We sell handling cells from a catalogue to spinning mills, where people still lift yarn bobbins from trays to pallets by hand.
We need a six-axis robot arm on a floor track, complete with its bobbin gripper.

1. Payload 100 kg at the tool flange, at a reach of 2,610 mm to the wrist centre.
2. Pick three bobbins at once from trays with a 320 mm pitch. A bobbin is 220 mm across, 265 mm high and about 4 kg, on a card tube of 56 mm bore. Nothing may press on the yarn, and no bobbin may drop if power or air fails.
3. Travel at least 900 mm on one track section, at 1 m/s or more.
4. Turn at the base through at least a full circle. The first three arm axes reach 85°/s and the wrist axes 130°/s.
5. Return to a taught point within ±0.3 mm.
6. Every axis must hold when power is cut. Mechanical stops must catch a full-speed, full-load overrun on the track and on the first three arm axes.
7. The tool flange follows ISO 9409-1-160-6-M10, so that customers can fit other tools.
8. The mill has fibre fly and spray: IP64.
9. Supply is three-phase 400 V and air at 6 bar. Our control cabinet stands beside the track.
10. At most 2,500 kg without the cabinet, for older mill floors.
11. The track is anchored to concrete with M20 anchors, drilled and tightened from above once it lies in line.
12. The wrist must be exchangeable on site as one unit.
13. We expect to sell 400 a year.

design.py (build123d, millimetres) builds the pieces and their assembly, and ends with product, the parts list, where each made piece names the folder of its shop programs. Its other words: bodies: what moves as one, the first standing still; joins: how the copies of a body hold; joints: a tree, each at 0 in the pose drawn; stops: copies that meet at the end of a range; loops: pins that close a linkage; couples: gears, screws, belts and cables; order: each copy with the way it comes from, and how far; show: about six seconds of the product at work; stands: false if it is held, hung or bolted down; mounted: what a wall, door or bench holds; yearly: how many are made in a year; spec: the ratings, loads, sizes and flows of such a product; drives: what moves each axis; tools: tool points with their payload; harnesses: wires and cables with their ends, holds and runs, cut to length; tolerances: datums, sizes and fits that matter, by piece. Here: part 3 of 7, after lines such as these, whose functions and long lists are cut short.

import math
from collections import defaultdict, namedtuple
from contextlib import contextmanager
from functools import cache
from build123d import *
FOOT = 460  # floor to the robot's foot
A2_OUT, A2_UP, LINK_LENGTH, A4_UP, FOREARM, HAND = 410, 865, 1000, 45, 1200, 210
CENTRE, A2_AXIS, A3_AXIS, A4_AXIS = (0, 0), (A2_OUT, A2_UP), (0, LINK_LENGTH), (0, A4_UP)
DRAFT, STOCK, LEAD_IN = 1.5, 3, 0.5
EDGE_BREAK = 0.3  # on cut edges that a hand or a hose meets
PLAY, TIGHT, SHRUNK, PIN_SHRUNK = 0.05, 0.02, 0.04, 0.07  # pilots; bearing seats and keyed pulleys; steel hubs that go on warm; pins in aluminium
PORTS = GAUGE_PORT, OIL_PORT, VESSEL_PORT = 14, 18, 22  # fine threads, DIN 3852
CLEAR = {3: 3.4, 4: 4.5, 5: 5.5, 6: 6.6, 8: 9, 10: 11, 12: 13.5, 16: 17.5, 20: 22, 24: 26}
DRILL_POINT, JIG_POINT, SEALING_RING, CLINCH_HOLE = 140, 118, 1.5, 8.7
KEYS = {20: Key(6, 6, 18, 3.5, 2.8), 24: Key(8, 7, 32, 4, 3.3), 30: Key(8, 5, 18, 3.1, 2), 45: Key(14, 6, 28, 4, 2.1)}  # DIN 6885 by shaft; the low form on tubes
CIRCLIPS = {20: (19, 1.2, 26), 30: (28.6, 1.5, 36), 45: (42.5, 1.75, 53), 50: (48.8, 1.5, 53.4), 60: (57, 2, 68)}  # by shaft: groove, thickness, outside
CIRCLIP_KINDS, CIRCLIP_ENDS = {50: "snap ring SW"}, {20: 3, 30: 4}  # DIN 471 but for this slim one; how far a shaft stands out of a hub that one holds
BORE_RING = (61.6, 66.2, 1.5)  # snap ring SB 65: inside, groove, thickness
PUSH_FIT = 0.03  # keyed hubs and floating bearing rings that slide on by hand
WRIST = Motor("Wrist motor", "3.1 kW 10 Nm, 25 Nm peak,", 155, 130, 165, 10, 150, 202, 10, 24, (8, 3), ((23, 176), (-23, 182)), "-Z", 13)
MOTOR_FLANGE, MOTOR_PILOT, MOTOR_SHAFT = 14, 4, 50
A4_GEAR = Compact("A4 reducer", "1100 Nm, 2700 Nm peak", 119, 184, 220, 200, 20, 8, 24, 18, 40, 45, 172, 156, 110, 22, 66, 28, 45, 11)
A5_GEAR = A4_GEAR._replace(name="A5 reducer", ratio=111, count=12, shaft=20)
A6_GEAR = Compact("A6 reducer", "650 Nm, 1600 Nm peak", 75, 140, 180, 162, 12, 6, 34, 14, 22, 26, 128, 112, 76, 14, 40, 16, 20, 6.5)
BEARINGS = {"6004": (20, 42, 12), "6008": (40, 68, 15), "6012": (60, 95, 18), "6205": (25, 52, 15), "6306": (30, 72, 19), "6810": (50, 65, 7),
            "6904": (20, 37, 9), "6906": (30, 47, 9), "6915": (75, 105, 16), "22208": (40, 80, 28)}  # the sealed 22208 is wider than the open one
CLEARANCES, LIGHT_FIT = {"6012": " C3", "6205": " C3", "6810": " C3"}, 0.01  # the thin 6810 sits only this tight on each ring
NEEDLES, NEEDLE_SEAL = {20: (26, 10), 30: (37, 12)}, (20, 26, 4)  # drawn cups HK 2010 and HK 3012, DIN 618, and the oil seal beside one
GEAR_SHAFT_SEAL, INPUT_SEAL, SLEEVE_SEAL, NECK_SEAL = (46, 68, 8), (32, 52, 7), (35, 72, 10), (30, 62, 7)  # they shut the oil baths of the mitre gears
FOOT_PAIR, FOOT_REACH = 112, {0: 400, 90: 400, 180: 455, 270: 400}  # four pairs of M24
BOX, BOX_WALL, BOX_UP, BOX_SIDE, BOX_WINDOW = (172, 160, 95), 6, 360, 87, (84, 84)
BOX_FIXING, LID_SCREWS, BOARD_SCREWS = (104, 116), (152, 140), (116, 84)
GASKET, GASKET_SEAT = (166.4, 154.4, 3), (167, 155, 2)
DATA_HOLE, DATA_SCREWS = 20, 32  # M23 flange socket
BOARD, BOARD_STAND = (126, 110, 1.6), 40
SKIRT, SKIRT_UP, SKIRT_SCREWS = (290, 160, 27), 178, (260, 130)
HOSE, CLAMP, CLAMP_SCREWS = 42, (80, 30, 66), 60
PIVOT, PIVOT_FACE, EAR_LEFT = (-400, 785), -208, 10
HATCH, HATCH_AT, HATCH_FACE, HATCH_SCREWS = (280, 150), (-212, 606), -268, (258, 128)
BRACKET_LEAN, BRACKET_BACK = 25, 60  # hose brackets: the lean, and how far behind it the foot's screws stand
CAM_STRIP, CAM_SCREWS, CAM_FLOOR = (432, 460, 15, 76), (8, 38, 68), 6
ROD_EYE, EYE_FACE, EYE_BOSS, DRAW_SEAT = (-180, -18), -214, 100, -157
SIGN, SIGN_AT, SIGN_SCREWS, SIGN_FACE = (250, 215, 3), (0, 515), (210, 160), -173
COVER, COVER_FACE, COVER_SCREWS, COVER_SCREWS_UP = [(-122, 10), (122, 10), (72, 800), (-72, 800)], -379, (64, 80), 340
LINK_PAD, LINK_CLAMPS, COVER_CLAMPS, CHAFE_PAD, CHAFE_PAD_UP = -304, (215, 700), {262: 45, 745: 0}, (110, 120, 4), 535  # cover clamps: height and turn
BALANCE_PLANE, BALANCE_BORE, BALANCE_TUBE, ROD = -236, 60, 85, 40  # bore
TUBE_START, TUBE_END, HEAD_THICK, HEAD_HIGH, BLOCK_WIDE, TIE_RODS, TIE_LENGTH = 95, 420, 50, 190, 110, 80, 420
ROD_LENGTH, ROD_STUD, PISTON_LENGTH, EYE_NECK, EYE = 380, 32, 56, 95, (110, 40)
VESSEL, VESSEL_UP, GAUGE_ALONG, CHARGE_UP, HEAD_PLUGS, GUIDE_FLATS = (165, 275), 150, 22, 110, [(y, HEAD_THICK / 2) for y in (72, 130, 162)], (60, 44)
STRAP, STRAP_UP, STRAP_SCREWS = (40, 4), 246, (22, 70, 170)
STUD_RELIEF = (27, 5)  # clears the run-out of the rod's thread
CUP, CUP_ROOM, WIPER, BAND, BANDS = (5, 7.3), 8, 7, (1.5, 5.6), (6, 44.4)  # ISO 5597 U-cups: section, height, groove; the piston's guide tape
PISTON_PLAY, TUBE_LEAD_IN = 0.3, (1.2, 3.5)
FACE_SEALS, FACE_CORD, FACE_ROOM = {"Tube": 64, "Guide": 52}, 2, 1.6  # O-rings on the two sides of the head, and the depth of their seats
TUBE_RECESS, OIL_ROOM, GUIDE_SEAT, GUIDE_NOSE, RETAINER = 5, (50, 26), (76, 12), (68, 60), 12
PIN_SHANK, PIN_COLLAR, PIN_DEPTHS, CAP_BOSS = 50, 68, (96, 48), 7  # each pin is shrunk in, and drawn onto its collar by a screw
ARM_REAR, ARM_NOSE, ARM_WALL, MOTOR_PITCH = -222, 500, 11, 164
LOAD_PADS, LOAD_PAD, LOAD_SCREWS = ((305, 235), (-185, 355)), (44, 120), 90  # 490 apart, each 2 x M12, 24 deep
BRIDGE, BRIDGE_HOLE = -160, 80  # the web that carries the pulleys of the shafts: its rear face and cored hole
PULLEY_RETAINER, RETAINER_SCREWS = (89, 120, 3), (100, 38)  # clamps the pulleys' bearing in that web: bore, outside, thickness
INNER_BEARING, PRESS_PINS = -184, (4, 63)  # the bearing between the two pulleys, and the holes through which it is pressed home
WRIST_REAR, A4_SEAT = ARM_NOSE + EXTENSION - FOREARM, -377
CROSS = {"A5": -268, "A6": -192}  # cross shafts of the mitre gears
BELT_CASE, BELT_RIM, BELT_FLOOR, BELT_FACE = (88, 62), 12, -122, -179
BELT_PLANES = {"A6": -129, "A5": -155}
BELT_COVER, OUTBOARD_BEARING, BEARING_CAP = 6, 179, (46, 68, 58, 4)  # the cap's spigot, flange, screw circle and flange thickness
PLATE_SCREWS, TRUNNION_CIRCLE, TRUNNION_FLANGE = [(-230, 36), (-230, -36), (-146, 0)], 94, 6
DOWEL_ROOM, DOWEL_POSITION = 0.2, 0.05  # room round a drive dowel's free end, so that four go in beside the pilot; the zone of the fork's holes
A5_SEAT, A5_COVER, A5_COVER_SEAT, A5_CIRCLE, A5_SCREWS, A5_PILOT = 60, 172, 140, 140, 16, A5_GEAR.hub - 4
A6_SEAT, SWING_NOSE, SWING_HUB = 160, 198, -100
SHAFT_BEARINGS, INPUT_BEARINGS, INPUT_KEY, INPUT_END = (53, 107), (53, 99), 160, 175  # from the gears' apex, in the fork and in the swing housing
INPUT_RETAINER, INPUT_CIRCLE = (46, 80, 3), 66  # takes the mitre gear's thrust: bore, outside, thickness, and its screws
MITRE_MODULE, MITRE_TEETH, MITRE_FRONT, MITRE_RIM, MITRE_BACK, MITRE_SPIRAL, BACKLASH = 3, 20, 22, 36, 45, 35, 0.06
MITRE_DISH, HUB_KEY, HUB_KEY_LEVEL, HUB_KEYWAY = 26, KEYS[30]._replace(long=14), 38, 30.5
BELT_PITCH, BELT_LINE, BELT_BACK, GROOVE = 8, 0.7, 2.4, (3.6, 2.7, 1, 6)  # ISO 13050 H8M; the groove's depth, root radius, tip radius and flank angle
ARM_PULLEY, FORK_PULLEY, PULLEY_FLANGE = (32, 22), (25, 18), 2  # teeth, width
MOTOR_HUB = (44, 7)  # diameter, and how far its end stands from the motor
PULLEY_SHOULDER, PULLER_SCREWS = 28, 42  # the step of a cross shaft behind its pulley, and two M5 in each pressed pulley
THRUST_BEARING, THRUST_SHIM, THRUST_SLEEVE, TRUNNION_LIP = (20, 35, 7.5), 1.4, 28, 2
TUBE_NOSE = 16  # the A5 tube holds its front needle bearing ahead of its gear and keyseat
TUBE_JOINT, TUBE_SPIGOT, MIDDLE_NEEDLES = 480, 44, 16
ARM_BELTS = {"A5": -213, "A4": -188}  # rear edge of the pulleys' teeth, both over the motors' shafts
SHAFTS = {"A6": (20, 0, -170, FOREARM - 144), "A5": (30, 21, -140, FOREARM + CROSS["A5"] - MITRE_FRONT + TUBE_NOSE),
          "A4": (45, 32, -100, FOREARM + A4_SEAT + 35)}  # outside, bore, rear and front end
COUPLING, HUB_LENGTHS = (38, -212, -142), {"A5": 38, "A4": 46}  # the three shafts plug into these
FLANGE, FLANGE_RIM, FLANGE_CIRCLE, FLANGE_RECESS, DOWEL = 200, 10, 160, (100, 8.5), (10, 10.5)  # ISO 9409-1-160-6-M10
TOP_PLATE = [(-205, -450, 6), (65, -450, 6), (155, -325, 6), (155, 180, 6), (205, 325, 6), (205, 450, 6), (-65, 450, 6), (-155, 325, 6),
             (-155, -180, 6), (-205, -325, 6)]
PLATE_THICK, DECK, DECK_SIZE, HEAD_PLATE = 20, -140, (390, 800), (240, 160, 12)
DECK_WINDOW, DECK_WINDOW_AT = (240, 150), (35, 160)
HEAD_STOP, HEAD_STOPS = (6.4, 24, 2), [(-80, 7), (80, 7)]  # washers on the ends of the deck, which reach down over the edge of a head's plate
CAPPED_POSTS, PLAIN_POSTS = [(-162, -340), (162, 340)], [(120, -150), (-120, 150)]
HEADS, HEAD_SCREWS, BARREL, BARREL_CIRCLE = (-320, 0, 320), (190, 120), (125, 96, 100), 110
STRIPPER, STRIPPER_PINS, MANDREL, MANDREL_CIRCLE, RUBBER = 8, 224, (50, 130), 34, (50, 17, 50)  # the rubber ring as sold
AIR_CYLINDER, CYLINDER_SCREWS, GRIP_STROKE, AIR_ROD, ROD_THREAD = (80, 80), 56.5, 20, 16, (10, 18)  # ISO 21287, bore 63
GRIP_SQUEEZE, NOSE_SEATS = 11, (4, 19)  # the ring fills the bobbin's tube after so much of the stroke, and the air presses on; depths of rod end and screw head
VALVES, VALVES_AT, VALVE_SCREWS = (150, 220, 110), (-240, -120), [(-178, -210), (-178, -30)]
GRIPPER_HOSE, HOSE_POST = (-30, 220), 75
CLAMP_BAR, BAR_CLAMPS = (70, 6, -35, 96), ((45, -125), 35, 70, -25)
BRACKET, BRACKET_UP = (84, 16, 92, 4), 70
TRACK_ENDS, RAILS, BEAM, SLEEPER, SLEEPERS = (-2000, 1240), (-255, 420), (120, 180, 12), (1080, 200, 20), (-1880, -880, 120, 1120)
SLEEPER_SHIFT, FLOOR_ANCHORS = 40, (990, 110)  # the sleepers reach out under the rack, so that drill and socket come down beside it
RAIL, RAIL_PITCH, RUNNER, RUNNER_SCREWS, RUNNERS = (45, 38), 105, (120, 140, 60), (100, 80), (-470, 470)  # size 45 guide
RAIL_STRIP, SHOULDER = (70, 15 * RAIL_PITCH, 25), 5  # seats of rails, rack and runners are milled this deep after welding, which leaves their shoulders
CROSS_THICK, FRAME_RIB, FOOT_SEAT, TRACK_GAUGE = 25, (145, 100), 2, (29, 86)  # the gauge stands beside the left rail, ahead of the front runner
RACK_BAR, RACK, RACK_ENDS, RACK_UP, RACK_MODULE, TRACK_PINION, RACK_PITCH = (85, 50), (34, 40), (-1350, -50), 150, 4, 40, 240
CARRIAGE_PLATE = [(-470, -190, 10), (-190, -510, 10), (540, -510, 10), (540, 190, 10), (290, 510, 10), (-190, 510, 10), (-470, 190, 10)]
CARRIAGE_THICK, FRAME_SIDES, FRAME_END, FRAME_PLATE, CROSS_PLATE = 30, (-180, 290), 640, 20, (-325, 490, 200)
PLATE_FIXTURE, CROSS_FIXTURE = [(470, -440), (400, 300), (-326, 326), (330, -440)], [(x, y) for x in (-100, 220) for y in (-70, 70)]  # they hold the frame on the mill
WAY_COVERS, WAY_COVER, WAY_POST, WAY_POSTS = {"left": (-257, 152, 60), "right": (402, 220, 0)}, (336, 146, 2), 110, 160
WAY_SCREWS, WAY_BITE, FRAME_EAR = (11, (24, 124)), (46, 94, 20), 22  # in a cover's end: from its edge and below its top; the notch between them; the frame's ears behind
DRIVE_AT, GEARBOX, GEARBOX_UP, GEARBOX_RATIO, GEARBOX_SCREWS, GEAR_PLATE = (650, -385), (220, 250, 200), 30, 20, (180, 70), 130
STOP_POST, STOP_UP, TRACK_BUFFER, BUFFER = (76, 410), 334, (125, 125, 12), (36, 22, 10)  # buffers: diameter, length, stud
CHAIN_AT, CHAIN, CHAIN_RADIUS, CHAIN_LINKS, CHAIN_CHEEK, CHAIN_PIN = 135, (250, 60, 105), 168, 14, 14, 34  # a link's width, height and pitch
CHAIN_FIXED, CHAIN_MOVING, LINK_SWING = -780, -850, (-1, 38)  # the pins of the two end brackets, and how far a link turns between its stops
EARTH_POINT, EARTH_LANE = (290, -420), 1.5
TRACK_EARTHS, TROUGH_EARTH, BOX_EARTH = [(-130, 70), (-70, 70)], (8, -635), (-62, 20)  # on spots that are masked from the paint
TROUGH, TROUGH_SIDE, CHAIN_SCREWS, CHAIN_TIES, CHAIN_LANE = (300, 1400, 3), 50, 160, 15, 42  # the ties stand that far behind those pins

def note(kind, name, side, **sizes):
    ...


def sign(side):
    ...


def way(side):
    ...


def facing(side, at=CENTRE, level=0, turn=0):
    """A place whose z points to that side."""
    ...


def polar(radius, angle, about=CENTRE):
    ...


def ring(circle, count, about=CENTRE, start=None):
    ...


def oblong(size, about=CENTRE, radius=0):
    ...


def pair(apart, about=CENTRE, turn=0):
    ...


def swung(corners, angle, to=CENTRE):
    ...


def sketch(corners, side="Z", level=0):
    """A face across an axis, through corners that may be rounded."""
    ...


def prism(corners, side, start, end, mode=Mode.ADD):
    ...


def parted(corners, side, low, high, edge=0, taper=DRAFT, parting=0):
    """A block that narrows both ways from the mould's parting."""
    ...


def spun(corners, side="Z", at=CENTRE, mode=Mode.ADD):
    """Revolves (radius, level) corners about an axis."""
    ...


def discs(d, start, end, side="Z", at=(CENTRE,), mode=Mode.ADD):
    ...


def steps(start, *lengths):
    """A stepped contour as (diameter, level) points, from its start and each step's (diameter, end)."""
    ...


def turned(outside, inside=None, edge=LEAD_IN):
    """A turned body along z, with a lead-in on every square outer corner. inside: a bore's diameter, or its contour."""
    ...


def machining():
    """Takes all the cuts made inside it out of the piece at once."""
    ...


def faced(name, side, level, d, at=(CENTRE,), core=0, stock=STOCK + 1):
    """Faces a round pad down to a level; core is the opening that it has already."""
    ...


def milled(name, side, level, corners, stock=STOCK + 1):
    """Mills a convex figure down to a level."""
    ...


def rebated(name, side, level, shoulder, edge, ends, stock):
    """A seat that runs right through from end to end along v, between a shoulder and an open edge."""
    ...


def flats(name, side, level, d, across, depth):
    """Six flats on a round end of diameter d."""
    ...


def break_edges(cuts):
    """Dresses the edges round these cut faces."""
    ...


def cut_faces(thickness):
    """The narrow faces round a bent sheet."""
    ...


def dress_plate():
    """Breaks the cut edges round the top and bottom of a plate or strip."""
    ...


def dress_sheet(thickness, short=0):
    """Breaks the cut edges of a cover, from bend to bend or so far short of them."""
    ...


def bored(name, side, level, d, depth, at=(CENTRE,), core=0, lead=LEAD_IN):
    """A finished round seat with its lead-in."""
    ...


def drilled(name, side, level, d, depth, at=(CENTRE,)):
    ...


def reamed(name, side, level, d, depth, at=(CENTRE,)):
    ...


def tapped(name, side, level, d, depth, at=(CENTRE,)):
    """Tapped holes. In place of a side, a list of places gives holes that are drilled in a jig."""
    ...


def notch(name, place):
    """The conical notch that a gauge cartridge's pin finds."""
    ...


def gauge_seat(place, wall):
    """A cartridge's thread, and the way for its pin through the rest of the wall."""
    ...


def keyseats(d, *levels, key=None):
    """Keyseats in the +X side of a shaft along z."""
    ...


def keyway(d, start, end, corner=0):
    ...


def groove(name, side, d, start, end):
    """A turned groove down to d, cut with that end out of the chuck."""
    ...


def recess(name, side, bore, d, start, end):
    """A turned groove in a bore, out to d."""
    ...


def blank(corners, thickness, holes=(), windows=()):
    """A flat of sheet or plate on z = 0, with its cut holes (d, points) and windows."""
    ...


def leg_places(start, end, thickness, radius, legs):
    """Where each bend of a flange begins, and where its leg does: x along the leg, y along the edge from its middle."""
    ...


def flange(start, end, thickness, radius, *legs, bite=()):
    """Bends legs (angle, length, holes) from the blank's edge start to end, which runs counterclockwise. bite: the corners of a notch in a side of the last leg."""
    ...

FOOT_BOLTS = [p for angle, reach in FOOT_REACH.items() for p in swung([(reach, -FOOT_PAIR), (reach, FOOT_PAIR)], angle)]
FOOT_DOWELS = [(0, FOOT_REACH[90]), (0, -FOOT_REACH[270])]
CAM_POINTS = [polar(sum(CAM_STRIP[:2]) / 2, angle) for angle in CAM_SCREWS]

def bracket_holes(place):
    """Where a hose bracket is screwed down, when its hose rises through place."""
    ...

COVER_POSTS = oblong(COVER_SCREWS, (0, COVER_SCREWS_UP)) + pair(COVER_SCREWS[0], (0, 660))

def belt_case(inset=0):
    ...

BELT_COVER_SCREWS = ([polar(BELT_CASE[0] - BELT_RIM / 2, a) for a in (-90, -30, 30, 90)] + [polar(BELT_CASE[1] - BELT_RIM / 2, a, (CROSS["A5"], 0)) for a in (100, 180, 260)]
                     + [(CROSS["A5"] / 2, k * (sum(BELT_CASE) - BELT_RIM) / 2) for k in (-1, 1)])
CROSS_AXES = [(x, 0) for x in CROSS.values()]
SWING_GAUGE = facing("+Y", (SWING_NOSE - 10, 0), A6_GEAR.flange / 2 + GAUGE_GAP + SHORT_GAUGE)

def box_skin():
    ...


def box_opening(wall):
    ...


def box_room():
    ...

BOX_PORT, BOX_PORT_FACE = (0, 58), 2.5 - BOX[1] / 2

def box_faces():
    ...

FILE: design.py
def make_data_box():
    with BuildPart() as box:
        add(box_skin())
        add(box_room(), mode=Mode.SUBTRACT)
        with machining():
            box_faces()
            tapped("board posts", "-Z", 0, 4, 10, oblong(BOARD_SCREWS))
            faced("socket seat", "-Y", BOX_PORT_FACE, 44, [BOX_PORT])
            drilled("socket hole", "-Y", BOX_PORT_FACE, DATA_HOLE, 8, [BOX_PORT])
            tapped("socket screws", "-Y", BOX_PORT_FACE, 3, 8, ring(DATA_SCREWS, 4, BOX_PORT))
    return box.part


def make_lid_gasket():
    with BuildPart() as gasket:  # drawn free; the lid squeezes it by a third
        blank(oblong(GASKET, radius=6), GASKET[2], [(CLEAR[5], oblong(LID_SCREWS))], [box_opening(BOX_WALL + 3)])
    return gasket.part


def make_box_lid():
    with BuildPart() as lid:
        blank(oblong(BOX, radius=8), 3, [(CLEAR[5], oblong(LID_SCREWS))])
    return lid.part


def make_resolver_board():
    with BuildPart() as board:
        prism(oblong(BOARD), "Z", 0, BOARD[2])
        discs(4.3, 0, BOARD[2], at=oblong(BOARD_SCREWS), mode=Mode.SUBTRACT)
    return board.part


def tray(corners, edges, deep, thickness, holes):
    """A sheet with some of its edges folded up, and open corners; gives the ends of all its edges."""
    sides = [(Vector(a[:2]), Vector(b[:2])) for a, b in zip(corners, corners[1:] + corners)]
    ends = [tuple(p + (q - p).normalized() * 1.5)[:2] for a, b in sides for p, q in ((a, b), (b, a))]
    blank(ends, thickness, holes)
    for k in edges:
        flange(ends[2 * k], ends[2 * k + 1], thickness, thickness, (90, deep - 2 * thickness))
    return list(zip(ends[::2], ends[1::2]))


def make_console_skirt():
    with BuildPart() as skirt:
        tray(oblong((SKIRT[0] - 8, SKIRT[1] - 8)), range(4), SKIRT[2], 2, [(7, oblong(SKIRT_SCREWS))])
    return skirt.part


def make_hatch_cover():
    with BuildPart() as hatch:
        blank(oblong(HATCH, radius=12), 3, [(CLEAR[6], oblong(HATCH_SCREWS))])
    return hatch.part


def make_cam_strip():
    inner, outer, thick, arc = CAM_STRIP
    reach = 1 / math.cos(math.radians(arc / 2))
    corners = [(outer, 0), (*polar(outer * reach, arc / 2), outer), polar(outer, arc), polar(inner, arc), (*polar(inner * reach, arc / 2), inner), (inner, 0)]
    with BuildPart() as strip:
        blank(swung(corners, -arc), thick)
        dress_plate()
        drilled("screws", "+Z", thick, CLEAR[6], thick + 0.5, swung(CAM_POINTS, -arc))
        bored("screw heads", "+Z", thick, 11, thick - CAM_FLOOR, swung(CAM_POINTS, -arc), lead=0)
    return strip.part


def make_cable_cover():
    with BuildPart() as cover:
        blank(COVER, 3, [(CLEAR[8], COVER_POSTS), (CLEAR[6], [p for z, turn in COVER_CLAMPS.items() for p in pair(CLAMP_SCREWS, (0, z), -turn)])])
        for k in (1, 3):
            flange(COVER[k], COVER[(k + 1) % 4], 3, 5, (62, 74))
        dress_sheet(3, EDGE_BREAK)
    return cover.part


def make_sign_plate():
    with BuildPart() as plate:
        blank(oblong(SIGN, radius=4), SIGN[2], [(CLEAR[8], oblong(SIGN_SCREWS))])
    return plate.part


def bracket_bend():
    wide, _, high, thick = BRACKET
    start = CLAMP[2] / 2 + 2 * thick
    return (-wide / 2, start), (wide / 2, start), thick, thick, [(90 + BRACKET_LEAN, high, (7, pair(CLAMP_SCREWS, (BRACKET_UP, 0), 90)))]


def bracket_seat():
    """Where the clamp sits on a hose bracket."""
    return leg_places(*bracket_bend())[0][2] * Pos(BRACKET_UP, 0) * Rot(180, 0, 0) * Rot(0, 0, -90)


def make_hose_bracket():
    left, right, thick, radius, legs = bracket_bend()
    end = CLAMP[2] / 2 + BRACKET_BACK + BRACKET[1]
    with BuildPart() as bracket:
        blank([left, right, (right[0], end, 6), (left[0], end, 6)], thick, [(7, bracket_holes(Location()))])
        flange(left, right, thick, radius, *legs)
    return bracket.part


def make_chafe_pad():
    with BuildPart() as pad:
        blank(oblong(CHAFE_PAD, radius=14), CHAFE_PAD[2])
    return pad.part


BAR_EDGE = [(BRACKET[0] / 2, CLAMP_BAR[0]), (-BRACKET[0] / 2, CLAMP_BAR[0])]
BAR_CORNERS = [(-BRACKET[0] / 2, -74, 40), *swung([(-BRACKET[0] / 2, -20, 6), (BRACKET[0] / 2, -20, 6)], BAR_CLAMPS[1], BAR_CLAMPS[0]), (BRACKET[0] / 2, -48, 20), *BAR_EDGE]
BAR_BEND = (*BAR_EDGE, CLAMP_BAR[1], 10)
BAR_SEATS = [facing("+Z", BAR_CLAMPS[0], CLAMP_BAR[1], BAR_CLAMPS[1]), leg_places(*BAR_BEND, [CLAMP_BAR[2:]])[0][2] * Pos(BAR_CLAMPS[2], 0, CLAMP_BAR[1]) * Rot(0, 0, BAR_CLAMPS[3] - 90)]


def make_clamp_bar():
    with BuildPart() as bar:
        blank(BAR_CORNERS, CLAMP_BAR[1], [(CLEAR[12], pair(LOAD_SCREWS, turn=90)), (7, pair(CLAMP_SCREWS, *BAR_CLAMPS[:2]))])
        flange(*BAR_BEND, (*CLAMP_BAR[2:], (7, pair(CLAMP_SCREWS, (BAR_CLAMPS[2], 0), BAR_CLAMPS[3] - 90))))
        break_edges(cut_faces(CLAMP_BAR[1]))
    return bar.part


def make_belt_cover():
    with BuildPart() as cover:
        blank(belt_case(), BELT_COVER, [(BEARING_CAP[0] + 1, [CENTRE])])
        dress_plate()
        drilled("screws", "+Z", BELT_COVER, CLEAR[5], BELT_COVER + 1, BELT_COVER_SCREWS)
        tapped("bearing cap screws", "+Z", BELT_COVER, 4, BELT_COVER + 2, ring(BEARING_CAP[2], 6))
    return cover.part


A5_PULLER = ring(96, 3, start=30)  # a puller draws the cover from its pilot by these; screws keep them clean

def make_a5_cover():
    spigot = A5_SEAT + A5_GEAR.face - 6 - A5_COVER_SEAT
    with BuildPart() as cover:
        turned(steps(spigot, (A5_PILOT - PLAY, 0), (A5_COVER, 8), (114, 17)), edge=1)
        drilled("screws", "+Z", 8, CLEAR[10], 9, ring(A5_CIRCLE, A5_SCREWS))
        tapped("puller threads", "+Z", 17, 5, 12, A5_PULLER)
        bored("centre mark", "+Z", 17, 24, 1, lead=0)
    return cover.part


# ======== Counterbalance ========

TIE_POINTS = oblong((TIE_RODS, TIE_RODS))
STRAP_POINTS = [pair(STRAP_SCREWS[0], (0, y)) for y in STRAP_SCREWS[1:]]


def eye_seat():
    """Faces and bearing seat of an eye about X."""
    _, outside, wide = BEARINGS["22208"]
    faced("outer face", "-X", -EYE[1] / 2, 122, core=62)
    bored("bearing seat", "-X", -EYE[1] / 2, outside - TIGHT, (EYE[1] + wide) / 2, core=62)
    bored("shoulder", "-X", wide / 2, 72, (EYE[1] - wide) / 2 + STOCK, core=62, lead=0)
    faced("inner face", "+X", EYE[1] / 2, 122, core=62)


def eye_ring(d):
    half = EYE[1] / 2 + 2
    spun([(32, 0), (33, -half), (d / 2 - 10, -half), (d / 2 - 1, 8 - half, 6), (d / 2, 0), (d / 2 - 1, half - 8, 6), (d / 2 - 10, half), (33, half)], "X")


@cache
def cylinder_foot_skin():
    half, top = BLOCK_WIDE / 2, STRAP_SCREWS[1] + 14
    with BuildPart() as skin:
        eye_ring(130)
        add(parted([(-half, 68, 4), (top, 68, 4), (top, TUBE_START + 3.5, 3), (-half, TUBE_START + 3.5, 3)], "X", -half, half))
        add(parted(oblong((84, 30), (0, 57), 4), "X", -17, 17))
    return skin.part


def make_cylinder_foot():
    with BuildPart() as foot:
        add(cylinder_foot_skin())
        eye_seat()
        milled("tube face", "+Z", TUBE_START, oblong((140, 170), (0, 15), 32))
        bored("tube recess", "+Z", TUBE_START, BALANCE_TUBE, TUBE_RECESS)
        tapped("tie rods", "+Z", TUBE_START, 12, 19, TIE_POINTS)
        tapped("strap screws", "+Z", TUBE_START, 6, 14, STRAP_POINTS[0])
        drilled("breather", "+Z", TUBE_START - TUBE_RECESS, 4, 23, [(25, 0)])
    return foot.part


@cache
def rod_eye_skin():
    with BuildPart() as skin:
        eye_ring(EYE[0])
        add(parted([(-24, -EYE_NECK - STOCK, 2), (24, -EYE_NECK - STOCK, 2), (34, -38, 2), (-34, -38, 2)], "X", 1 - EYE[1] / 2, EYE[1] / 2 - 1))
    return skin.part


def make_rod_eye():
    with BuildPart() as eye:
        add(rod_eye_skin())
        eye_seat()
        faced("rod seat", "-Z", -EYE_NECK, 70)
        bored("thread relief", "-Z", -EYE_NECK, *STUD_RELIEF, lead=0)
        tapped("rod thread", "-Z", -EYE_NECK, 24, ROD_STUD + 5)
    return eye.part


def make_cylinder_tube():
    length, (wider, long) = TUBE_END - TUBE_START + 2 * TUBE_RECESS, TUBE_LEAD_IN
    with BuildPart() as tube:
        turned(steps(0, (BALANCE_TUBE - PLAY, length)), [*steps(0, (BALANCE_BORE, length - long)), (BALANCE_BORE + 2 * wider, length)], 0)
    return tube.part


def make_cylinder_head():
    half = BLOCK_WIDE / 2
    with BuildPart() as head:
        prism([(-half, -half), (half, -half), (half, HEAD_HIGH), (-half, HEAD_HIGH)], "Z", 0, HEAD_THICK)
        bored("tube recess", "-Z", 0, BALANCE_TUBE, TUBE_RECESS)
        bored("tube seal seat", "-Z", TUBE_RECESS, FACE_SEALS["Tube"] + 2 * FACE_CORD, FACE_ROOM, lead=0)
        bored("oil room", "-Z", TUBE_RECESS + FACE_ROOM, *OIL_ROOM, lead=0)
        bored("rod way", "-Z", TUBE_RECESS + FACE_ROOM + OIL_ROOM[1], ROD + 3, 5, lead=0)
        tapped("accumulator port", "-Z", 0, VESSEL_PORT, 24, [(0, VESSEL_UP)])
        drilled("tie rods", "-Z", 0, CLEAR[12], HEAD_THICK + 1, TIE_POINTS)
        bored("guide seat", "+Z", HEAD_THICK, *GUIDE_SEAT)
        bored("guide seal seat", "+Z", HEAD_THICK - GUIDE_SEAT[1], FACE_SEALS["Guide"] + 2 * FACE_CORD, FACE_ROOM, lead=0)
        tapped("strap screws", "+Z", HEAD_THICK, 6, 12, STRAP_POINTS[1])
        tapped("charging port", "+Z", HEAD_THICK, OIL_PORT, 22, [(0, CHARGE_UP)])
        drilled("oil gallery", "+Y", HEAD_HIGH, 14, HEAD_HIGH - 20, [(0, HEAD_THICK / 2)])
        tapped("gallery plug", "+Y", HEAD_HIGH, OIL_PORT, 14, [(0, HEAD_THICK / 2)])
        tapped("gauge port", "-X", -half, GAUGE_PORT, 38, [(0, GAUGE_ALONG)])
        drilled("test and bleed ways", "-X", -half, 6, half - 4, HEAD_PLUGS)
        tapped("test and bleed ports", "-X", -half, OIL_PORT, 14, HEAD_PLUGS)
    return head.part


def make_rod_guide():
    (d, deep), seat = GUIDE_SEAT, ROD + 2 * CUP[0]
    with BuildPart() as guide:
        turned(steps(-deep, (d - 2 * PLAY, 0), GUIDE_NOSE),
               steps(-deep, (seat, CUP_ROOM - deep), (ROD + 0.08, GUIDE_NOSE[1] - WIPER), (seat, GUIDE_NOSE[1])))
        flats("hexagon", "+Z", GUIDE_NOSE[1], GUIDE_NOSE[0], *GUIDE_FLATS)
    return guide.part


def make_guide_retainer():
    with BuildPart() as plate:
        blank(oblong((BLOCK_WIDE, BLOCK_WIDE), radius=4), RETAINER, [(GUIDE_NOSE[0] + 0.8, [CENTRE]), (CLEAR[12], TIE_POINTS)])
    return plate.part


def make_piston_rod():
    with BuildPart() as rod:
        turned(steps(-ROD_STUD, (24, 0), (ROD, ROD_LENGTH), (24, ROD_LENGTH + ROD_STUD)), edge=1.5)
        note("thread", "stud", "-Z", d=24, length=ROD_STUD - STUD_RELIEF[1])
        note("thread", "stud", "+Z", d=24, length=ROD_STUD - STUD_RELIEF[1])
    return rod.part


def make_guard_strap():
    (wide, thick), radius, slant = STRAP, 6, 56
    turn = (radius + thick) + slant / math.sqrt(2)  # how far two bends of 45 degrees reach, outward and down
    start, end = TUBE_START + turn, TUBE_END + HEAD_THICK + thick - turn
    corners = oblong((wide, end - start), (0, (start + end) / 2))
    with BuildPart() as strap:
        blank(corners, thick)
        for k, up in zip((0, 2), STRAP_SCREWS[1:]):
            reach = STRAP_UP - turn - up
            holes = [(7, pair(STRAP_SCREWS[0], (reach, 0), 90))] + [(CLEAR[12], [(STRAP_UP - turn - VESSEL_UP, 0)])] * (up < VESSEL_UP)
            flange(corners[k], corners[k + 1], thick, radius, (45, slant), (45, reach + 12, *holes))
        break_edges(cut_faces(thick))
    return strap.part


CUP_LEVEL = (PISTON_LENGTH - CUP_ROOM) / 2


def make_piston():
    with BuildPart() as piston:  # it rides on its two bands, and never touches the bore
        turned(steps(0, (BALANCE_BORE - 2 * PISTON_PLAY, PISTON_LENGTH)), edge=1)
        groove("seal groove", "+Z", BALANCE_BORE - 2 * CUP[0], CUP_LEVEL, CUP_LEVEL + CUP_ROOM)
        for side, z in zip(("-Z", "+Z"), BANDS):
            groove("band groove", side, BALANCE_BORE - 2 * BAND[0], z, z + BAND[1])
        bored("thread relief", "+Z", PISTON_LENGTH, *STUD_RELIEF, lead=0.3)
        tapped("rod thread", "+Z", PISTON_LENGTH, 24, ROD_STUD + 5)  # blind, so the oil has no way through the piston
    return piston.part


EYE_HALF = BEARINGS["22208"][2] / 2


def balance_pin(depth, face):
    """Its collar bears on the casting's face at z = 0, and its shoulder on the inner ring of the eye's bearing."""
    shoulder = face - BALANCE_PLANE - EYE_HALF
    end = shoulder + 2 * EYE_HALF - 0.5
    turned(steps(-depth, (PIN_SHANK + PIN_SHRUNK, 0), (PIN_COLLAR, shoulder - 2), (52, shoulder), (BEARINGS["22208"][0] + 0.01, end)))
    tapped("cap screw", "+Z", end, 12, 24)


def make_pivot_pin():
    with BuildPart() as pin:
        balance_pin(PIN_DEPTHS[0], PIVOT_FACE)
        tapped("draw screw", "-Z", -PIN_DEPTHS[0], 12, 24)
    return pin.part


def make_eye_pin():
    with BuildPart() as pin:
        balance_pin(PIN_DEPTHS[1], EYE_FACE)
        tapped("draw screw", "-Z", -PIN_DEPTHS[1], 10, 22)
    return pin.part


def make_eye_cap():
    with BuildPart() as cap:
        turned(steps(0, (50, CAP_BOSS), (104, CAP_BOSS + 6)), CLEAR[12], 1)
    return cap.part


def make_pivot_cap():
    with BuildPart() as cap:
        turned(steps(0, (76, 8)), CLEAR[12], 1)
    return cap.part


# ======== Drive line of the wrist ========

MITRE_KEY = (MITRE_FRONT + MITRE_BACK) / 2
MITRE_LEAD = round(math.pi * math.sqrt(2) * (MITRE_FRONT + MITRE_MODULE * MITRE_TEETH / 2) / math.tan(math.radians(MITRE_SPIRAL)))
SHAFT_KEYS = {"A6": (14, FOREARM + CROSS["A6"] - MITRE_KEY - SHAFTS["A6"][2]), "A5": (23, FOREARM + CROSS["A5"] - HUB_KEY_LEVEL - SHAFTS["A5"][2]),
              "A4": (29, SHAFTS["A4"][3] - SHAFTS["A4"][2] - 32)}
PULLEY_LENGTH = FORK_PULLEY[1] + PULLEY_FLANGE
A5_SHAFT_END, A5_SHAFT_KEY = -A5_SEAT - 34, -A5_SEAT - 2
SLEEVE_BEARING = TRUNNION_FLANGE - BELT_FLOOR - TRUNNION_LIP - BEARINGS["6906"][2]
SLEEVE_SPACER = (30.1, 35, -BELT_PLANES["A6"] - SLEEVE_BEARING - BEARINGS["6906"][2])  # between that bearing and the sleeve's pulley
SEALED_SEAT, SLEEVE_NOSE = NEEDLES[20][1] + NEEDLE_SEAL[2], MITRE_FRONT - TUBE_NOSE


def eccentric_ends(gear):
    return 1.1 - gear.spigot, gear.hub_end - 0.1


A4_HUB = [FOREARM + A4_SEAT + z - SHAFTS["A4"][2] for z in eccentric_ends(A4_GEAR)]
A5_HUB = [-A5_SEAT - z for z in eccentric_ends(A5_GEAR)[::-1]]


def circlip_levels(d, hub):
    return hub[0] - CIRCLIPS[d][1], hub[1]


def circlip_grooves(d, side, *levels):
    bottom, thick, _ = CIRCLIPS[d]
    for z in levels:
        groove("circlip groove", side, bottom, z - PLAY, z + thick + PLAY)


def shaft_sizes(axis):
    """Outside, bore and length of one of the three concentric shafts; z counts from its rear end."""
    d, bore, start, end = SHAFTS[axis]
    return d, bore, end - start


def make_a4_tube():
    (d, bore, length), (seat, deep) = shaft_sizes("A4"), NEEDLES[30]
    with BuildPart() as tube:
        turned(steps(0, (d, length)), steps(0, (seat, deep), (bore, length - deep), (seat, length)), 1)
        keyseats(d, *SHAFT_KEYS["A4"])
        circlip_grooves(d, "+Z", *circlip_levels(d, A4_HUB))
    return tube.part


MIDDLE_SEAT = TUBE_JOINT + TUBE_SPIGOT + 1


def make_a5_tube():
    (d, bore, length), seat = shaft_sizes("A5"), NEEDLES[20][0]
    with BuildPart() as tube:
        turned(steps(TUBE_JOINT, (d, length)), steps(TUBE_JOINT, (seat, MIDDLE_SEAT + MIDDLE_NEEDLES), (bore, length - SEALED_SEAT), (seat, length)), 0.3)
        keyseats(d, SHAFT_KEYS["A5"][1], key=HUB_KEY)
    return tube.part


def make_a5_rear_tube():
    (d, bore, _), (seat, deep) = shaft_sizes("A5"), NEEDLES[20]
    end = TUBE_JOINT + TUBE_SPIGOT
    with BuildPart() as tube:  # its spigot holds 150 Nm, six times the motor's peak
        turned(steps(0, (d, TUBE_JOINT), (seat + SHRUNK, end)), steps(0, (seat, deep), (bore, end)), 0.3)
        keyseats(d, SHAFT_KEYS["A5"][0])
    return tube.part


def make_a6_shaft():
    d, _, length = shaft_sizes("A6")
    with BuildPart() as shaft:
        turned(steps(0, (d, length)), edge=0.3)
        keyseats(d, *SHAFT_KEYS["A6"])
    return shaft.part


def gear_shaft(bearing, levels, seal, key, *tail):
    """Carries a mitre gear in two bearings, with the seal's track as a collar between them; z counts from the gear's apex."""
    bore, _, wide = BEARINGS[bearing]
    first, second = levels
    turned(steps(MITRE_FRONT + 1, (20, MITRE_BACK), (bore + 0.01, first + wide), (seal[0], second), (bore + 0.01, second + wide + 2), *tail))
    keyseats(20, MITRE_KEY, key)


def cross_shaft(axis):
    """Its pulley stands between a shoulder and a circlip."""
    with BuildPart() as shaft:
        gear_shaft("6008", SHAFT_BEARINGS, GEAR_SHAFT_SEAL, pulley_key(axis), (PULLEY_SHOULDER, pulley_hub(axis)[0]), (20, pulley_end(axis, 20)))
        circlip_grooves(20, "+Z", pulley_hub(axis)[1])
    return shaft.part


def make_long_gear_shaft():
    return cross_shaft("A5")


def make_short_gear_shaft():
    return cross_shaft("A6")


def make_a6_input_shaft():
    with BuildPart() as shaft:
        gear_shaft("6205", INPUT_BEARINGS, INPUT_SEAL, INPUT_KEY, (A6_GEAR.shaft, INPUT_END))
    return shaft.part


def pulley_hub(axis):
    """How far the two faces of a pulley in the fork lie from the forearm's axis."""
    return -BELT_PLANES[axis], PULLEY_LENGTH - BELT_PLANES[axis]


def pulley_end(axis, d):
    return pulley_hub(axis)[1] + CIRCLIP_ENDS[d]


def pulley_key(axis):
    return sum(pulley_hub(axis)) / 2


def make_a6_sleeve():
    end = pulley_end("A6", 30)
    with BuildPart() as sleeve:
        turned(steps(SLEEVE_NOSE, (30, MITRE_BACK + BEARINGS["6306"][2]), (SLEEVE_SEAL[0], SLEEVE_BEARING), (30, end)),
               steps(SLEEVE_NOSE, (NEEDLES[20][0], SLEEVE_NOSE + SEALED_SEAT), (21, end)))
        keyseats(30, HUB_KEY_LEVEL, key=HUB_KEY)
        keyseats(30, pulley_key("A6"))
        circlip_grooves(30, "+Z", pulley_hub("A6")[1])
    return sleeve.part


def make_a5_shaft():
    with BuildPart() as shaft:
        turned(steps(A5_SHAFT_END, (20, OUTBOARD_BEARING + BEARINGS["6904"][2])), edge=1)
        keyseats(20, A5_SHAFT_KEY, pulley_key("A5"))
        for side, hub in (("-Z", A5_HUB), ("+Z", pulley_hub("A5"))):
            circlip_grooves(20, side, *circlip_levels(20, hub))
    return shaft.part


def retainer(size, screws):
    """A flat ring that is screwed down on a bearing's outer ring."""
    bore, outside, thick = size
    with BuildPart() as plate:
        blank(oblong((outside, outside), radius=outside / 2 - 1), thick, [(bore, [CENTRE]), (CLEAR[5], screws)])
    return plate.part


def make_input_retainer():
    return retainer(INPUT_RETAINER, ring(INPUT_CIRCLE, 4))


def make_pulley_retainer():
    return retainer(PULLEY_RETAINER, oblong(RETAINER_SCREWS))


def make_bearing_cap():
    """In the belt cover; it carries the A5 shaft's end beside its pulley."""
    _, outside, wide = BEARINGS["6904"]
    start = OUTBOARD_BEARING + BELT_FACE - BELT_COVER
    with BuildPart() as cap:
        turned(steps(start, (BEARING_CAP[0], 0), (BEARING_CAP[1], BEARING_CAP[3]), (BEARING_CAP[0], start + wide + 4)))
        bored("bearing seat", "-Z", start, outside - TIGHT, wide)
        bored("relief", "-Z", start + wide, 32, 1.5)
        drilled("screws", "+Z", BEARING_CAP[3], CLEAR[4], BEARING_CAP[3] + 1, ring(BEARING_CAP[2], 6))
    return cap.part


def make_trunnion():
    """Slides into the 6915, which is the floating bearing of A5: the reducer's crossed rollers locate the swing housing."""
    bore, _, wide = BEARINGS["6915"]
    start, end = -SWING_HUB - wide, TRUNNION_FLANGE - BELT_FLOOR
    with BuildPart() as trunnion:
        turned(steps(start, (bore - PUSH_FIT, -SWING_HUB), (80 - PUSH_FIT, -BELT_FLOOR), (110, end)),
               steps(start, (48, SLEEVE_BEARING), (BEARINGS["6906"][1] - TIGHT, end - TRUNNION_LIP), (42, end)))
        drilled("screws", "+Z", end, CLEAR[6], TRUNNION_FLANGE + 1, ring(TRUNNION_CIRCLE, 6, start=0))
    return trunnion.part


def make_bearing_plate():
    rear, front = CROSS.values()
    corners = [(rear - 40, -14, 8), (rear - 20, -39, 8), (front + 20, -48, 8), (front + 54, -12, 8), (front + 54, 12, 8), (front + 20, 48, 8), (rear - 20, 39, 8), (rear - 40, 14, 8)]
    with BuildPart() as plate:
        blank(corners, 3, [(62, CROSS_AXES), (CLEAR[5], PLATE_SCREWS)])
    return plate.part


def half_tooth(module, teeth, radius, backlash):
    """Half the angle, in radians, that a 20 degree involute tooth covers at a radius."""
    pressure = math.radians(20)
    roll = math.acos(min(1, module * teeth / 2 * math.cos(pressure) / radius))
    return (math.pi / 2 - backlash / module) / teeth + math.tan(pressure) - pressure - math.tan(roll) + roll


def pulley_size(teeth):
    return round(teeth * BELT_PITCH / math.pi - 2 * BELT_LINE, 2)


def belt_groove(d):
    """One side of the groove over +X, from its root out: the ends of the root's arc, of the flank and of the tip's arc, and that arc's middle."""
    deep, root, tip, flare = GROOVE
    centre, out, along = Vector(d / 2 - deep + root, 0), Vector(polar(1, 90 + flare)), Vector(polar(1, flare))
    foot = centre + out * (root + tip)
    crest = foot + along * (math.sqrt((d / 2 - tip) ** 2 - foot.dot(out) ** 2) - foot.dot(along))
    return [centre - Vector(root, 0), centre + out * root, crest - out * tip, crest.normalized() * d / 2, crest + (crest.normalized() - out).normalized() * tip]


def pulley_section(teeth):
    d = pulley_size(teeth)
    bottom, root, flank, rim, tip = belt_groove(d)
    land = Vector(polar(d / 2, 180 / teeth))
    side = [Edge.make_line(root, flank), Edge.make_three_point_arc(flank, tip, rim)]
    pitch = [*side, *(edge.mirror(Plane.XZ) for edge in side), Edge.make_three_point_arc(root, bottom, (root.X, -root.Y)),
             Edge.make_three_point_arc(rim, land, Vector(rim.X, -rim.Y).rotate(Axis.Z, 360 / teeth))]
    return Face(Wire([edge.rotate(Axis.Z, 360 * k / teeth) for k in range(teeth) for edge in pitch]))


def pulley(size, bore, fit, hub=(), bell=()):
    """Teeth from z = 0, then the flange and the hub. bell: the steps of the hollow that reaches over the next hub."""
    teeth, wide = size
    d = pulley_size(teeth)
    outside = steps(0, (d, wide), (round(d) + 8, wide + PULLEY_FLANGE), *hub)
    turned(outside, steps(0, *bell, (bore + fit, outside[-1][1])))
    note("teeth", "belt grooves", "-Z", teeth=teeth, d=d, wide=wide)
    extrude(sketch(oblong((2 * d, 2 * d))) - pulley_section(teeth), wide, dir=(0, 0, 1), mode=Mode.SUBTRACT)
    keyway(bore, bell[-1][1] if bell else 0, outside[-1][1])


def pressed_pulley(size, bore, hub=()):
    """Pressed cold onto its keyed shaft; a puller draws it off by two threads."""
    with BuildPart() as wheel:
        pulley(size, bore, -TIGHT, hub)
        tapped("puller threads", "-Z", 0, 5, 10, pair(PULLER_SCREWS, turn=90))
    return wheel.part


def make_fork_pulley():
    return pressed_pulley(FORK_PULLEY, 20)


def make_sleeve_pulley():
    return pressed_pulley(FORK_PULLEY, 30)


def tube_pulley(axis, bearing, level, bell):
    """Stays in the arm, held by a circlip in a bearing of its own at that level; its tube slides in on a feather key."""
    (d, _, start, _), (seat, _, wide), rear = SHAFTS[axis], BEARINGS[bearing], ARM_BELTS[axis]
    journal = seat - 0.01 + (LIGHT_FIT if axis == "A5" else TIGHT)
    hub = [(seat + 4, level - rear), (journal, level + wide + 6 - rear), (seat - 1, start + HUB_LENGTHS[axis] - rear)]
    pulley(ARM_PULLEY, d, PUSH_FIT, hub, [*bell[:-1], (bell[-1], start - rear)])
    circlip_grooves(seat, "+Z", level + wide - rear)


def make_a4_tube_pulley():
    (_, outside, wide), sunk_by = BEARINGS["6810"], INNER_BEARING - ARM_BELTS["A4"]
    with BuildPart() as wheel:
        tube_pulley("A4", "6012", BRIDGE, [(outside - LIGHT_FIT, sunk_by + wide), (60, sunk_by + wide + 4), 51])
        recess("snap ring groove", "-Z", outside, BORE_RING[1], sunk_by - BORE_RING[2] - PLAY, sunk_by + PLAY)
    return wheel.part


def make_a5_tube_pulley():
    with BuildPart() as wheel:
        tube_pulley("A5", "6810", INNER_BEARING, [COUPLING[0] + 2])
        drilled("press pin holes", "-Z", 0, PRESS_PINS[0], ARM_PULLEY[1] + PULLEY_FLANGE + 1, ring(PRESS_PINS[1], 4))
    return wheel.part


def motor_pulley(axis):
    """Drawn onto the motor's shaft by the thread in its end, at the bench."""
    length = ARM_BELTS[axis] + ARM_PULLEY[1] - ARM_REAR - MOTOR_HUB[1]
    return pressed_pulley(ARM_PULLEY, WRIST.shaft, [(MOTOR_HUB[0], length)] * (length > ARM_PULLEY[1] + PULLEY_FLANGE))


def make_a4_motor_pulley():
    return motor_pulley("A4")


def make_a5_motor_pulley():
    return motor_pulley("A5")


COUPLING_WAY = (SHAFTS["A6"][0] + 2 * KEYS[20].way, KEYS[20].wide)  # the inner shaft's keyway lies opposite the motor's


def make_coupling():
    """Shrunk on the A6 motor's keyed shaft, at the bench; the inner shaft slides in on a feather key."""
    d, start, end = COUPLING
    with BuildPart() as sleeve:
        turned(steps(0, (d, end - start)), steps(0, (WRIST.shaft - SHRUNK, ARM_REAR + MOTOR_SHAFT - start), (SHAFTS["A6"][0] + PUSH_FIT, end - start)))
        keyway(WRIST.shaft, 0, end - start)
        prism(oblong(COUPLING_WAY), "Z", 0, end - start, Mode.SUBTRACT)
    return sleeve.part


FLANGE_BACK, FLANGE_SCREW_SEAT = A6_SEAT + A6_GEAR.face - HAND, -17
FLANGE_DOWEL = [(FLANGE_CIRCLE / 2, 0)]
DRIVE_DOWELS, DRIVE_DOWEL_SUNK = ring(A6_GEAR.posts, 4, start=0), 12  # they take in shear what the screws' friction doesn't hold of A6's peak torque


def make_tool_flange():
    with BuildPart() as plate:  # ISO 9409-1-160-6-M10
        turned(steps(FLANGE_BACK - 3, (A6_GEAR.flange, -FLANGE_RIM), (FLANGE - 0.03, 0)), edge=1)
        bored("reducer pilot", "-Z", FLANGE_BACK - 3, A6_GEAR.carrier, 3)
        bored("tool pilot", "+Z", 0, *FLANGE_RECESS)
        bored("room for the screw heads", "+Z", -FLANGE_RECESS[1], A6_GEAR.posts + 15, -FLANGE_RECESS[1] - FLANGE_SCREW_SEAT)
        drilled("output screws", "+Z", FLANGE_SCREW_SEAT, CLEAR[8], 9, ring(A6_GEAR.posts, 8))
        drilled("drive dowels", "+Z", FLANGE_SCREW_SEAT, DOWEL[0] + DOWEL_ROOM, 9, DRIVE_DOWELS)
        tapped("tool screws", "+Z", 0, 10, 14, ring(FLANGE_CIRCLE, 6))
        reamed("tool dowel", "+Z", 0, *DOWEL, FLANGE_DOWEL)
        notch("A6 notch", facing("+Y", (0, SWING_GAUGE.position.X - HAND), A6_GEAR.flange / 2))
    return plate.part


# ======== Gripper ========


def make_top_plate():
    with BuildPart() as plate:
        blank(TOP_PLATE, PLATE_THICK, [(FLANGE_RECESS[0] - 2, [CENTRE])], [oblong((44, 200), (0, y), 20) for y in (-284, 284)])
        bored("centring ring seat", "+Z", PLATE_THICK, FLANGE_RECESS[0], 8, core=FLANGE_RECESS[0] - 2)
        drilled("flange screws", "+Z", PLATE_THICK, CLEAR[10], PLATE_THICK + 1, ring(FLANGE_CIRCLE, 6))
        drilled("post screws", "+Z", PLATE_THICK, CLEAR[12], PLATE_THICK + 1, CAPPED_POSTS + PLAIN_POSTS)
        reamed("dowel", "+Z", PLATE_THICK, DOWEL[0], 10, FLANGE_DOWEL)
        tapped("hose post", "+Z", PLATE_THICK, 8, PLATE_THICK + 3, [GRIPPER_HOSE])
    return plate.part


def make_centring_ring():
    with BuildPart() as pilot:
        turned(steps(-8, (FLANGE_RECESS[0] + 0.09, 0), (FLANGE_RECESS[0] - PLAY, 8)), 70)
    return pilot.part


def make_deck_plate():
    x, y, notch = DECK_SIZE[0] / 2, DECK_SIZE[1] / 2, 62
    end = [(x, y, 8), (notch, y, 4), (notch, HEADS[2] - notch, 12), (-notch, HEADS[2] - notch, 12), (-notch, y, 4), (-x, y, 8)]
    window = oblong(DECK_WINDOW, DECK_WINDOW_AT, 20)
    with BuildPart() as deck:
        blank(end + swung(end, 180), PLATE_THICK, windows=[oblong((2 * notch, 2 * notch), radius=12), window, swung(window, 180)])
        drilled("post screws", "+Z", PLATE_THICK, CLEAR[12], PLATE_THICK + 1, CAPPED_POSTS + PLAIN_POSTS)
        tapped("head and valve screws", "+Z", PLATE_THICK, 8, PLATE_THICK + 3, [p for y in HEADS for p in oblong(HEAD_SCREWS, (0, y))] + VALVE_SCREWS)
        for side in ("+Y", "-Y"):
            tapped("head stops", side, sign(side) * y, 6, 13, HEAD_STOPS)
    return deck.part


def make_gripper_post():
    length = -DECK - 2 * PLATE_THICK
    with BuildPart() as post:
        turned(steps(0, (48, 30), (40, length)), edge=1)
        tapped("upper screw", "+Z", length, 12, 24)
        tapped("lower screw", "-Z", 0, 12, 24)
    return post.part


def make_post_cap():
    with BuildPart() as cap:
        turned(steps(0, (84, 14), (76, 38), (68, 52)), CLEAR[12], 2)
    return cap.part


def make_head_plate():
    thick = HEAD_PLATE[2]
    with BuildPart() as plate:
        blank(oblong(HEAD_PLATE, radius=6), thick, [(22, [CENTRE])])
        drilled("deck screws", "+Z", thick, CLEAR[8], thick + 1, oblong(HEAD_SCREWS))
        tapped("cylinder screws", "+Z", thick, 6, thick + 3, oblong((CYLINDER_SCREWS, CYLINDER_SCREWS)))
        tapped("barrel screws", "+Z", thick, 6, thick + 3, ring(BARREL_CIRCLE, 4, start=0))
    return plate.part


def make_head_barrel():
    with BuildPart() as barrel:
        turned(steps(0, (BARREL[0], BARREL[2])), BARREL[1], 1)
        for side, level in (("+Z", BARREL[2]), ("-Z", 0)):
            drilled("long screws", side, level, CLEAR[6], BARREL[2] / 2 + 2, ring(BARREL_CIRCLE, 4, start=0))
    return barrel.part


def make_stripper_plate():
    half = [(STRIPPER_PINS / 2 + 16, -20, 12), (STRIPPER_PINS / 2 + 16, 20, 12), (0, 82, 70)]
    with BuildPart() as plate:
        blank(half + swung(half, 180), STRIPPER, [(18, [CENTRE]), (CLEAR[8], pair(STRIPPER_PINS))])
        drilled("barrel screws", "+Z", STRIPPER, CLEAR[6], STRIPPER + 1, ring(BARREL_CIRCLE, 4, start=0))
        drilled("mandrel screws", "+Z", STRIPPER, CLEAR[5], STRIPPER + 1, ring(MANDREL_CIRCLE, 3))
    return plate.part


def make_stripper_pin():
    with BuildPart() as pin:
        turned(steps(-72, (20, -52), (28, 0)), edge=1)
        tapped("screw", "+Z", 0, 8, 16)
    return pin.part


def make_mandrel():
    with BuildPart() as mandrel:
        turned(steps(-MANDREL[1], (MANDREL[0], 0)), 16.5, 1)
        tapped("screws", "+Z", 0, 5, 14, ring(MANDREL_CIRCLE, 3))
    return mandrel.part


def make_mandrel_nose():
    with BuildPart() as nose:
        turned([(32, -30), (MANDREL[0] + 2, -12), (MANDREL[0] + 2, 0)], steps(-30, (18, -NOSE_SEATS[1]), (CLEAR[ROD_THREAD[0]], -NOSE_SEATS[0]), (AIR_ROD + PLAY, 0)))
    return nose.part


# ======== Track and carriage ========

TRACK_LENGTH, TRACK_MIDDLE = TRACK_ENDS[1] - TRACK_ENDS[0], sum(RAILS) / 2
BEAM_TOP = SLEEPER[2] + BEAM[1]
RAIL_SEAT = BEAM_TOP + RAIL_STRIP[2] - SHOULDER
RUNNER_TOP, PLATE_TOP = RAIL_SEAT + RUNNER[2], FOOT + FOOT_SEAT
FRAME_FOOT, FRAME_TOP = RUNNER_TOP - SHOULDER + CROSS_THICK, PLATE_TOP - CARRIAGE_THICK
WAY_TOP = FRAME_FOOT + WAY_POST + WAY_COVER[2]
WAY_END_SCREWS = [(x - math.copysign(wide / 2 - WAY_SCREWS[0], x), WAY_TOP - drop) for x, wide, _ in WAY_COVERS.values() for drop in WAY_SCREWS[1]]
RAIL_LENGTH = 2 * RAIL_STRIP[1]
RAIL_START = TRACK_ENDS[0] + (TRACK_LENGTH - RAIL_LENGTH) / 2
RAIL_HOLES = [y + RAIL_PITCH / 2 for y in range(0, RAIL_LENGTH, RAIL_PITCH)]
RACK_BACK = DRIVE_AT[0] - RACK_MODULE * (TRACK_PINION / 2 - 1) - RACK[0]
RACK_HOLES = [(RACK_BACK + 12, y) for y in range(RACK_ENDS[0] + 50, RACK_ENDS[1], RACK_PITCH)]
TROUGH_SCREWS = [(CHAIN_AT + k * (TROUGH[0] / 2 - 12), 0) for k in (-1, 1)]
GEARBOX_POINTS = oblong(GEARBOX_SCREWS, (0, GEAR_PLATE / 2 + 5))
GEARBOX_DOWELS, GEARBOX_THREAD = pair(GEARBOX_SCREWS[0], (0, GEAR_PLATE / 2 + 5)), 34  # the dowels take the pinion's thrust
CHAIN_LOW = SLEEPER[2] + TROUGH[2] + CHAIN[1] / 2
CHAIN_HIGH = CHAIN_LOW + 2 * CHAIN_RADIUS
ANCHOR_SCREWS = oblong((CHAIN[0] - 2 * CHAIN_CHEEK - 16, 40), (CHAIN_AT, CHAIN_FIXED + 80))

CLINCH_NUTS = [*ANCHOR_SCREWS, TROUGH_EARTH]


def box_section(side, start, end):
    wide, high, wall = BEAM
    prism(oblong(BEAM, radius=2 * wall), side, start, end)
    prism(oblong((wide - 2 * wall, high - 2 * wall), radius=wall), side, start, end, Mode.SUBTRACT)
    break_edges(faces().filter_by(Axis((0, 0, 0), way(side))))


def make_track_beam():
    with BuildPart() as beam:
        box_section("Y", 0, TRACK_LENGTH)
        tapped("rail screws", "+Z", BEAM[1] / 2, 12, BEAM[2] + 4, [(0, RAIL_START - TRACK_ENDS[0] + y) for y in RAIL_HOLES])
    return beam.part


def make_rail_strip():
    wide, long, thick = RAIL_STRIP
    seat = thick - SHOULDER
    with BuildPart() as strip:  # two to a beam, one for each setting of the frame on the machine's table
        prism(oblong(RAIL_STRIP, (0, long / 2)), "Z", 0, thick)
        rebated("rail seat", "+Z", seat, -RAIL[0] / 2, wide / 2, (0, long), SHOULDER)
        tapped("rail screws", "+Z", seat, 12, seat + 4, [(0, y) for y in RAIL_HOLES if y < long])
        notch("track notch", Pos(TRACK_GAUGE[0], RUNNERS[1] + TRACK_GAUGE[1] - RAIL_START - long, seat))
    return strip.part


def make_sleeper():
    middle = (TRACK_MIDDLE + SLEEPER_SHIFT, 0)
    with BuildPart() as sleeper:
        blank(oblong(SLEEPER, middle, 10), SLEEPER[2], [(CLEAR[20], oblong(FLOOR_ANCHORS, middle))])
        dress_plate()
        tapped("earth studs", "+Z", SLEEPER[2], 8, SLEEPER[2] + 3, TRACK_EARTHS)
        tapped("trough screws", "+Z", SLEEPER[2], 6, 12, TROUGH_SCREWS)
    return sleeper.part


def make_rack_bar():
    start = RAILS[1] + BEAM[0] / 2
    with BuildPart() as bar:
        prism(oblong(RACK_BAR, (start + RACK_BAR[0] / 2, RACK_UP + SHOULDER - RACK_BAR[1] / 2)), "Y", *RACK_ENDS)
        milled("rack seat", "+Z", RACK_UP, oblong((RACK[0], RACK_ENDS[1] - RACK_ENDS[0] + 40), (RACK_BACK + RACK[0] / 2, sum(RACK_ENDS) / 2), 11), SHOULDER)
        tapped("rack screws", "+Z", RACK_UP, 10, 20, RACK_HOLES)
    return bar.part


def make_stop_post():
    with BuildPart() as post:
        box_section("Z", *STOP_POST)
        tapped("buffer stud", "+X", BEAM[0] / 2, TRACK_BUFFER[2], BEAM[2] + 4, [(0, STOP_UP)])
    return post.part


def make_chain_trough():
    middle = (CHAIN_AT, TRACK_ENDS[0] + TROUGH[1] / 2)
    corners, thick = oblong(TROUGH, middle), TROUGH[2]
    with BuildPart() as trough:
        blank(corners, thick, [(7, [(x, y) for x, _ in TROUGH_SCREWS for y in SLEEPERS[:2]]), (CLINCH_HOLE, CLINCH_NUTS)])
        for k in (1, 3):
            flange(corners[k], corners[(k + 1) % 4], thick, thick, (90, TROUGH_SIDE - 2 * thick))
        break_edges(cut_faces(thick))
    return trough.part


def on_carriage(points):
    return swung(points, 90)


def make_carriage_plate():
    seat = CARRIAGE_THICK - FOOT_SEAT
    foot = [p for angle, reach in FOOT_REACH.items() for p in swung([(reach + 42, -180, 20), (reach + 42, 180, 20)], angle)]
    with BuildPart() as plate:
        blank(CARRIAGE_PLATE, CARRIAGE_THICK, [(400, [(55, 0)])])
        drilled("fixture holes", "+Z", CARRIAGE_THICK, 9, CARRIAGE_THICK + 1, PLATE_FIXTURE)
        milled("foot seat", "+Z", seat, on_carriage(foot), FOOT_SEAT)
        tapped("foot bolts", "+Z", seat, 24, seat + 6, on_carriage(FOOT_BOLTS))
        reamed("foot dowels", "+Z", seat, 20, 18, on_carriage(FOOT_DOWELS))
        tapped("earth stud", "+Z", CARRIAGE_THICK, 8, 16, [EARTH_POINT])
    return plate.part


def make_frame_side():
    with BuildPart() as side:
        blank(oblong((2 * (FRAME_END - FRAME_PLATE), FRAME_TOP - FRAME_FOOT)), FRAME_PLATE)
        dress_plate()
    return side.part


def make_frame_end():
    left, right = FRAME_SIDES
    with BuildPart() as end:
        upper, lower = (WAY_TOP - 2 * WAY_COVER[2] - drop for drop in WAY_BITE[:2])
        ears = [(FRAME_EAR, RUNNER_TOP - 15), (FRAME_EAR, lower), (0, lower), (0, upper), (FRAME_EAR, upper), (FRAME_EAR, WAY_TOP - 10), (0, WAY_TOP - 10), (0, FRAME_TOP)]
        blank([(right + u, z) for u, z in ears] + [(left - u, z) for u, z in ears[::-1]], FRAME_PLATE)
        dress_plate()
        tapped("cover screws", "+Z", FRAME_PLATE, 6, FRAME_PLATE + 3, WAY_END_SCREWS)
        tapped("chain screws", "+Z", FRAME_PLATE, 8, FRAME_PLATE + 3, pair(CHAIN_SCREWS, (CHAIN_AT, CHAIN_HIGH - 48)))
    return end.part


def make_frame_deck():
    left, right = FRAME_SIDES
    deep = FRAME_END - max(y for _, y, _ in CARRIAGE_PLATE)
    with BuildPart() as deck:
        blank(oblong((right - left, deep)), 8, windows=[oblong((90, 70), (x, 0), 6) for x in (-150, 150)])
        dress_plate()
    return deck.part


def make_cross_plate():
    left, right, wide = CROSS_PLATE
    with BuildPart() as plate:
        blank(oblong((right - left, wide), ((left + right) / 2, 0), 10), CROSS_THICK)
        drilled("fixture holes", "+Z", CROSS_THICK, 9, CROSS_THICK + 1, CROSS_FIXTURE)
        for x, shift in zip(RAILS, (2, 0)):  # the left runner lies against its shoulder, and the right one finds its own place
            milled("runner seat", "-Z", SHOULDER, oblong((RUNNER[0] + 4, wide + 40), (x + shift, 0), 11), SHOULDER)
        drilled("runner screws", "+Z", CROSS_THICK, CLEAR[12], CROSS_THICK + 1, [p for x in RAILS for p in oblong(RUNNER_SCREWS, (x, 0))])
        tapped("cover posts", "+Z", CROSS_THICK, 8, 15, [p for x, *_ in WAY_COVERS.values() for p in pair(WAY_POSTS, (x, 0), 90)])
        gauge_seat(Pos(RAILS[0] + TRACK_GAUGE[0], TRACK_GAUGE[1], CROSS_THICK), CROSS_THICK)
    return plate.part


def make_cross_web():
    with BuildPart() as web:
        blank(oblong((FRAME_SIDES[1] - FRAME_SIDES[0] - 2 * FRAME_PLATE, FRAME_RIB[1]), (sum(FRAME_SIDES) / 2, FRAME_RIB[1] / 2)), FRAME_PLATE)
    return web.part


def make_outrigger_rib():
    long, high = FRAME_RIB
    with BuildPart() as rib:
        blank([(0, 0), (long, 0), (long, 30), (30, high), (0, high)], FRAME_PLATE)
    return rib.part


def make_gear_plate():
    with BuildPart() as plate:
        blank(oblong((GEARBOX[1], GEAR_PLATE), (0, FOOT_SEAT + GEAR_PLATE / 2)), FRAME_PLATE, [(18, GEARBOX_POINTS)])
        dress_plate()
        reamed("dowels", "+Z", FRAME_PLATE, 16, FRAME_PLATE + 1, GEARBOX_DOWELS)
    return plate.part
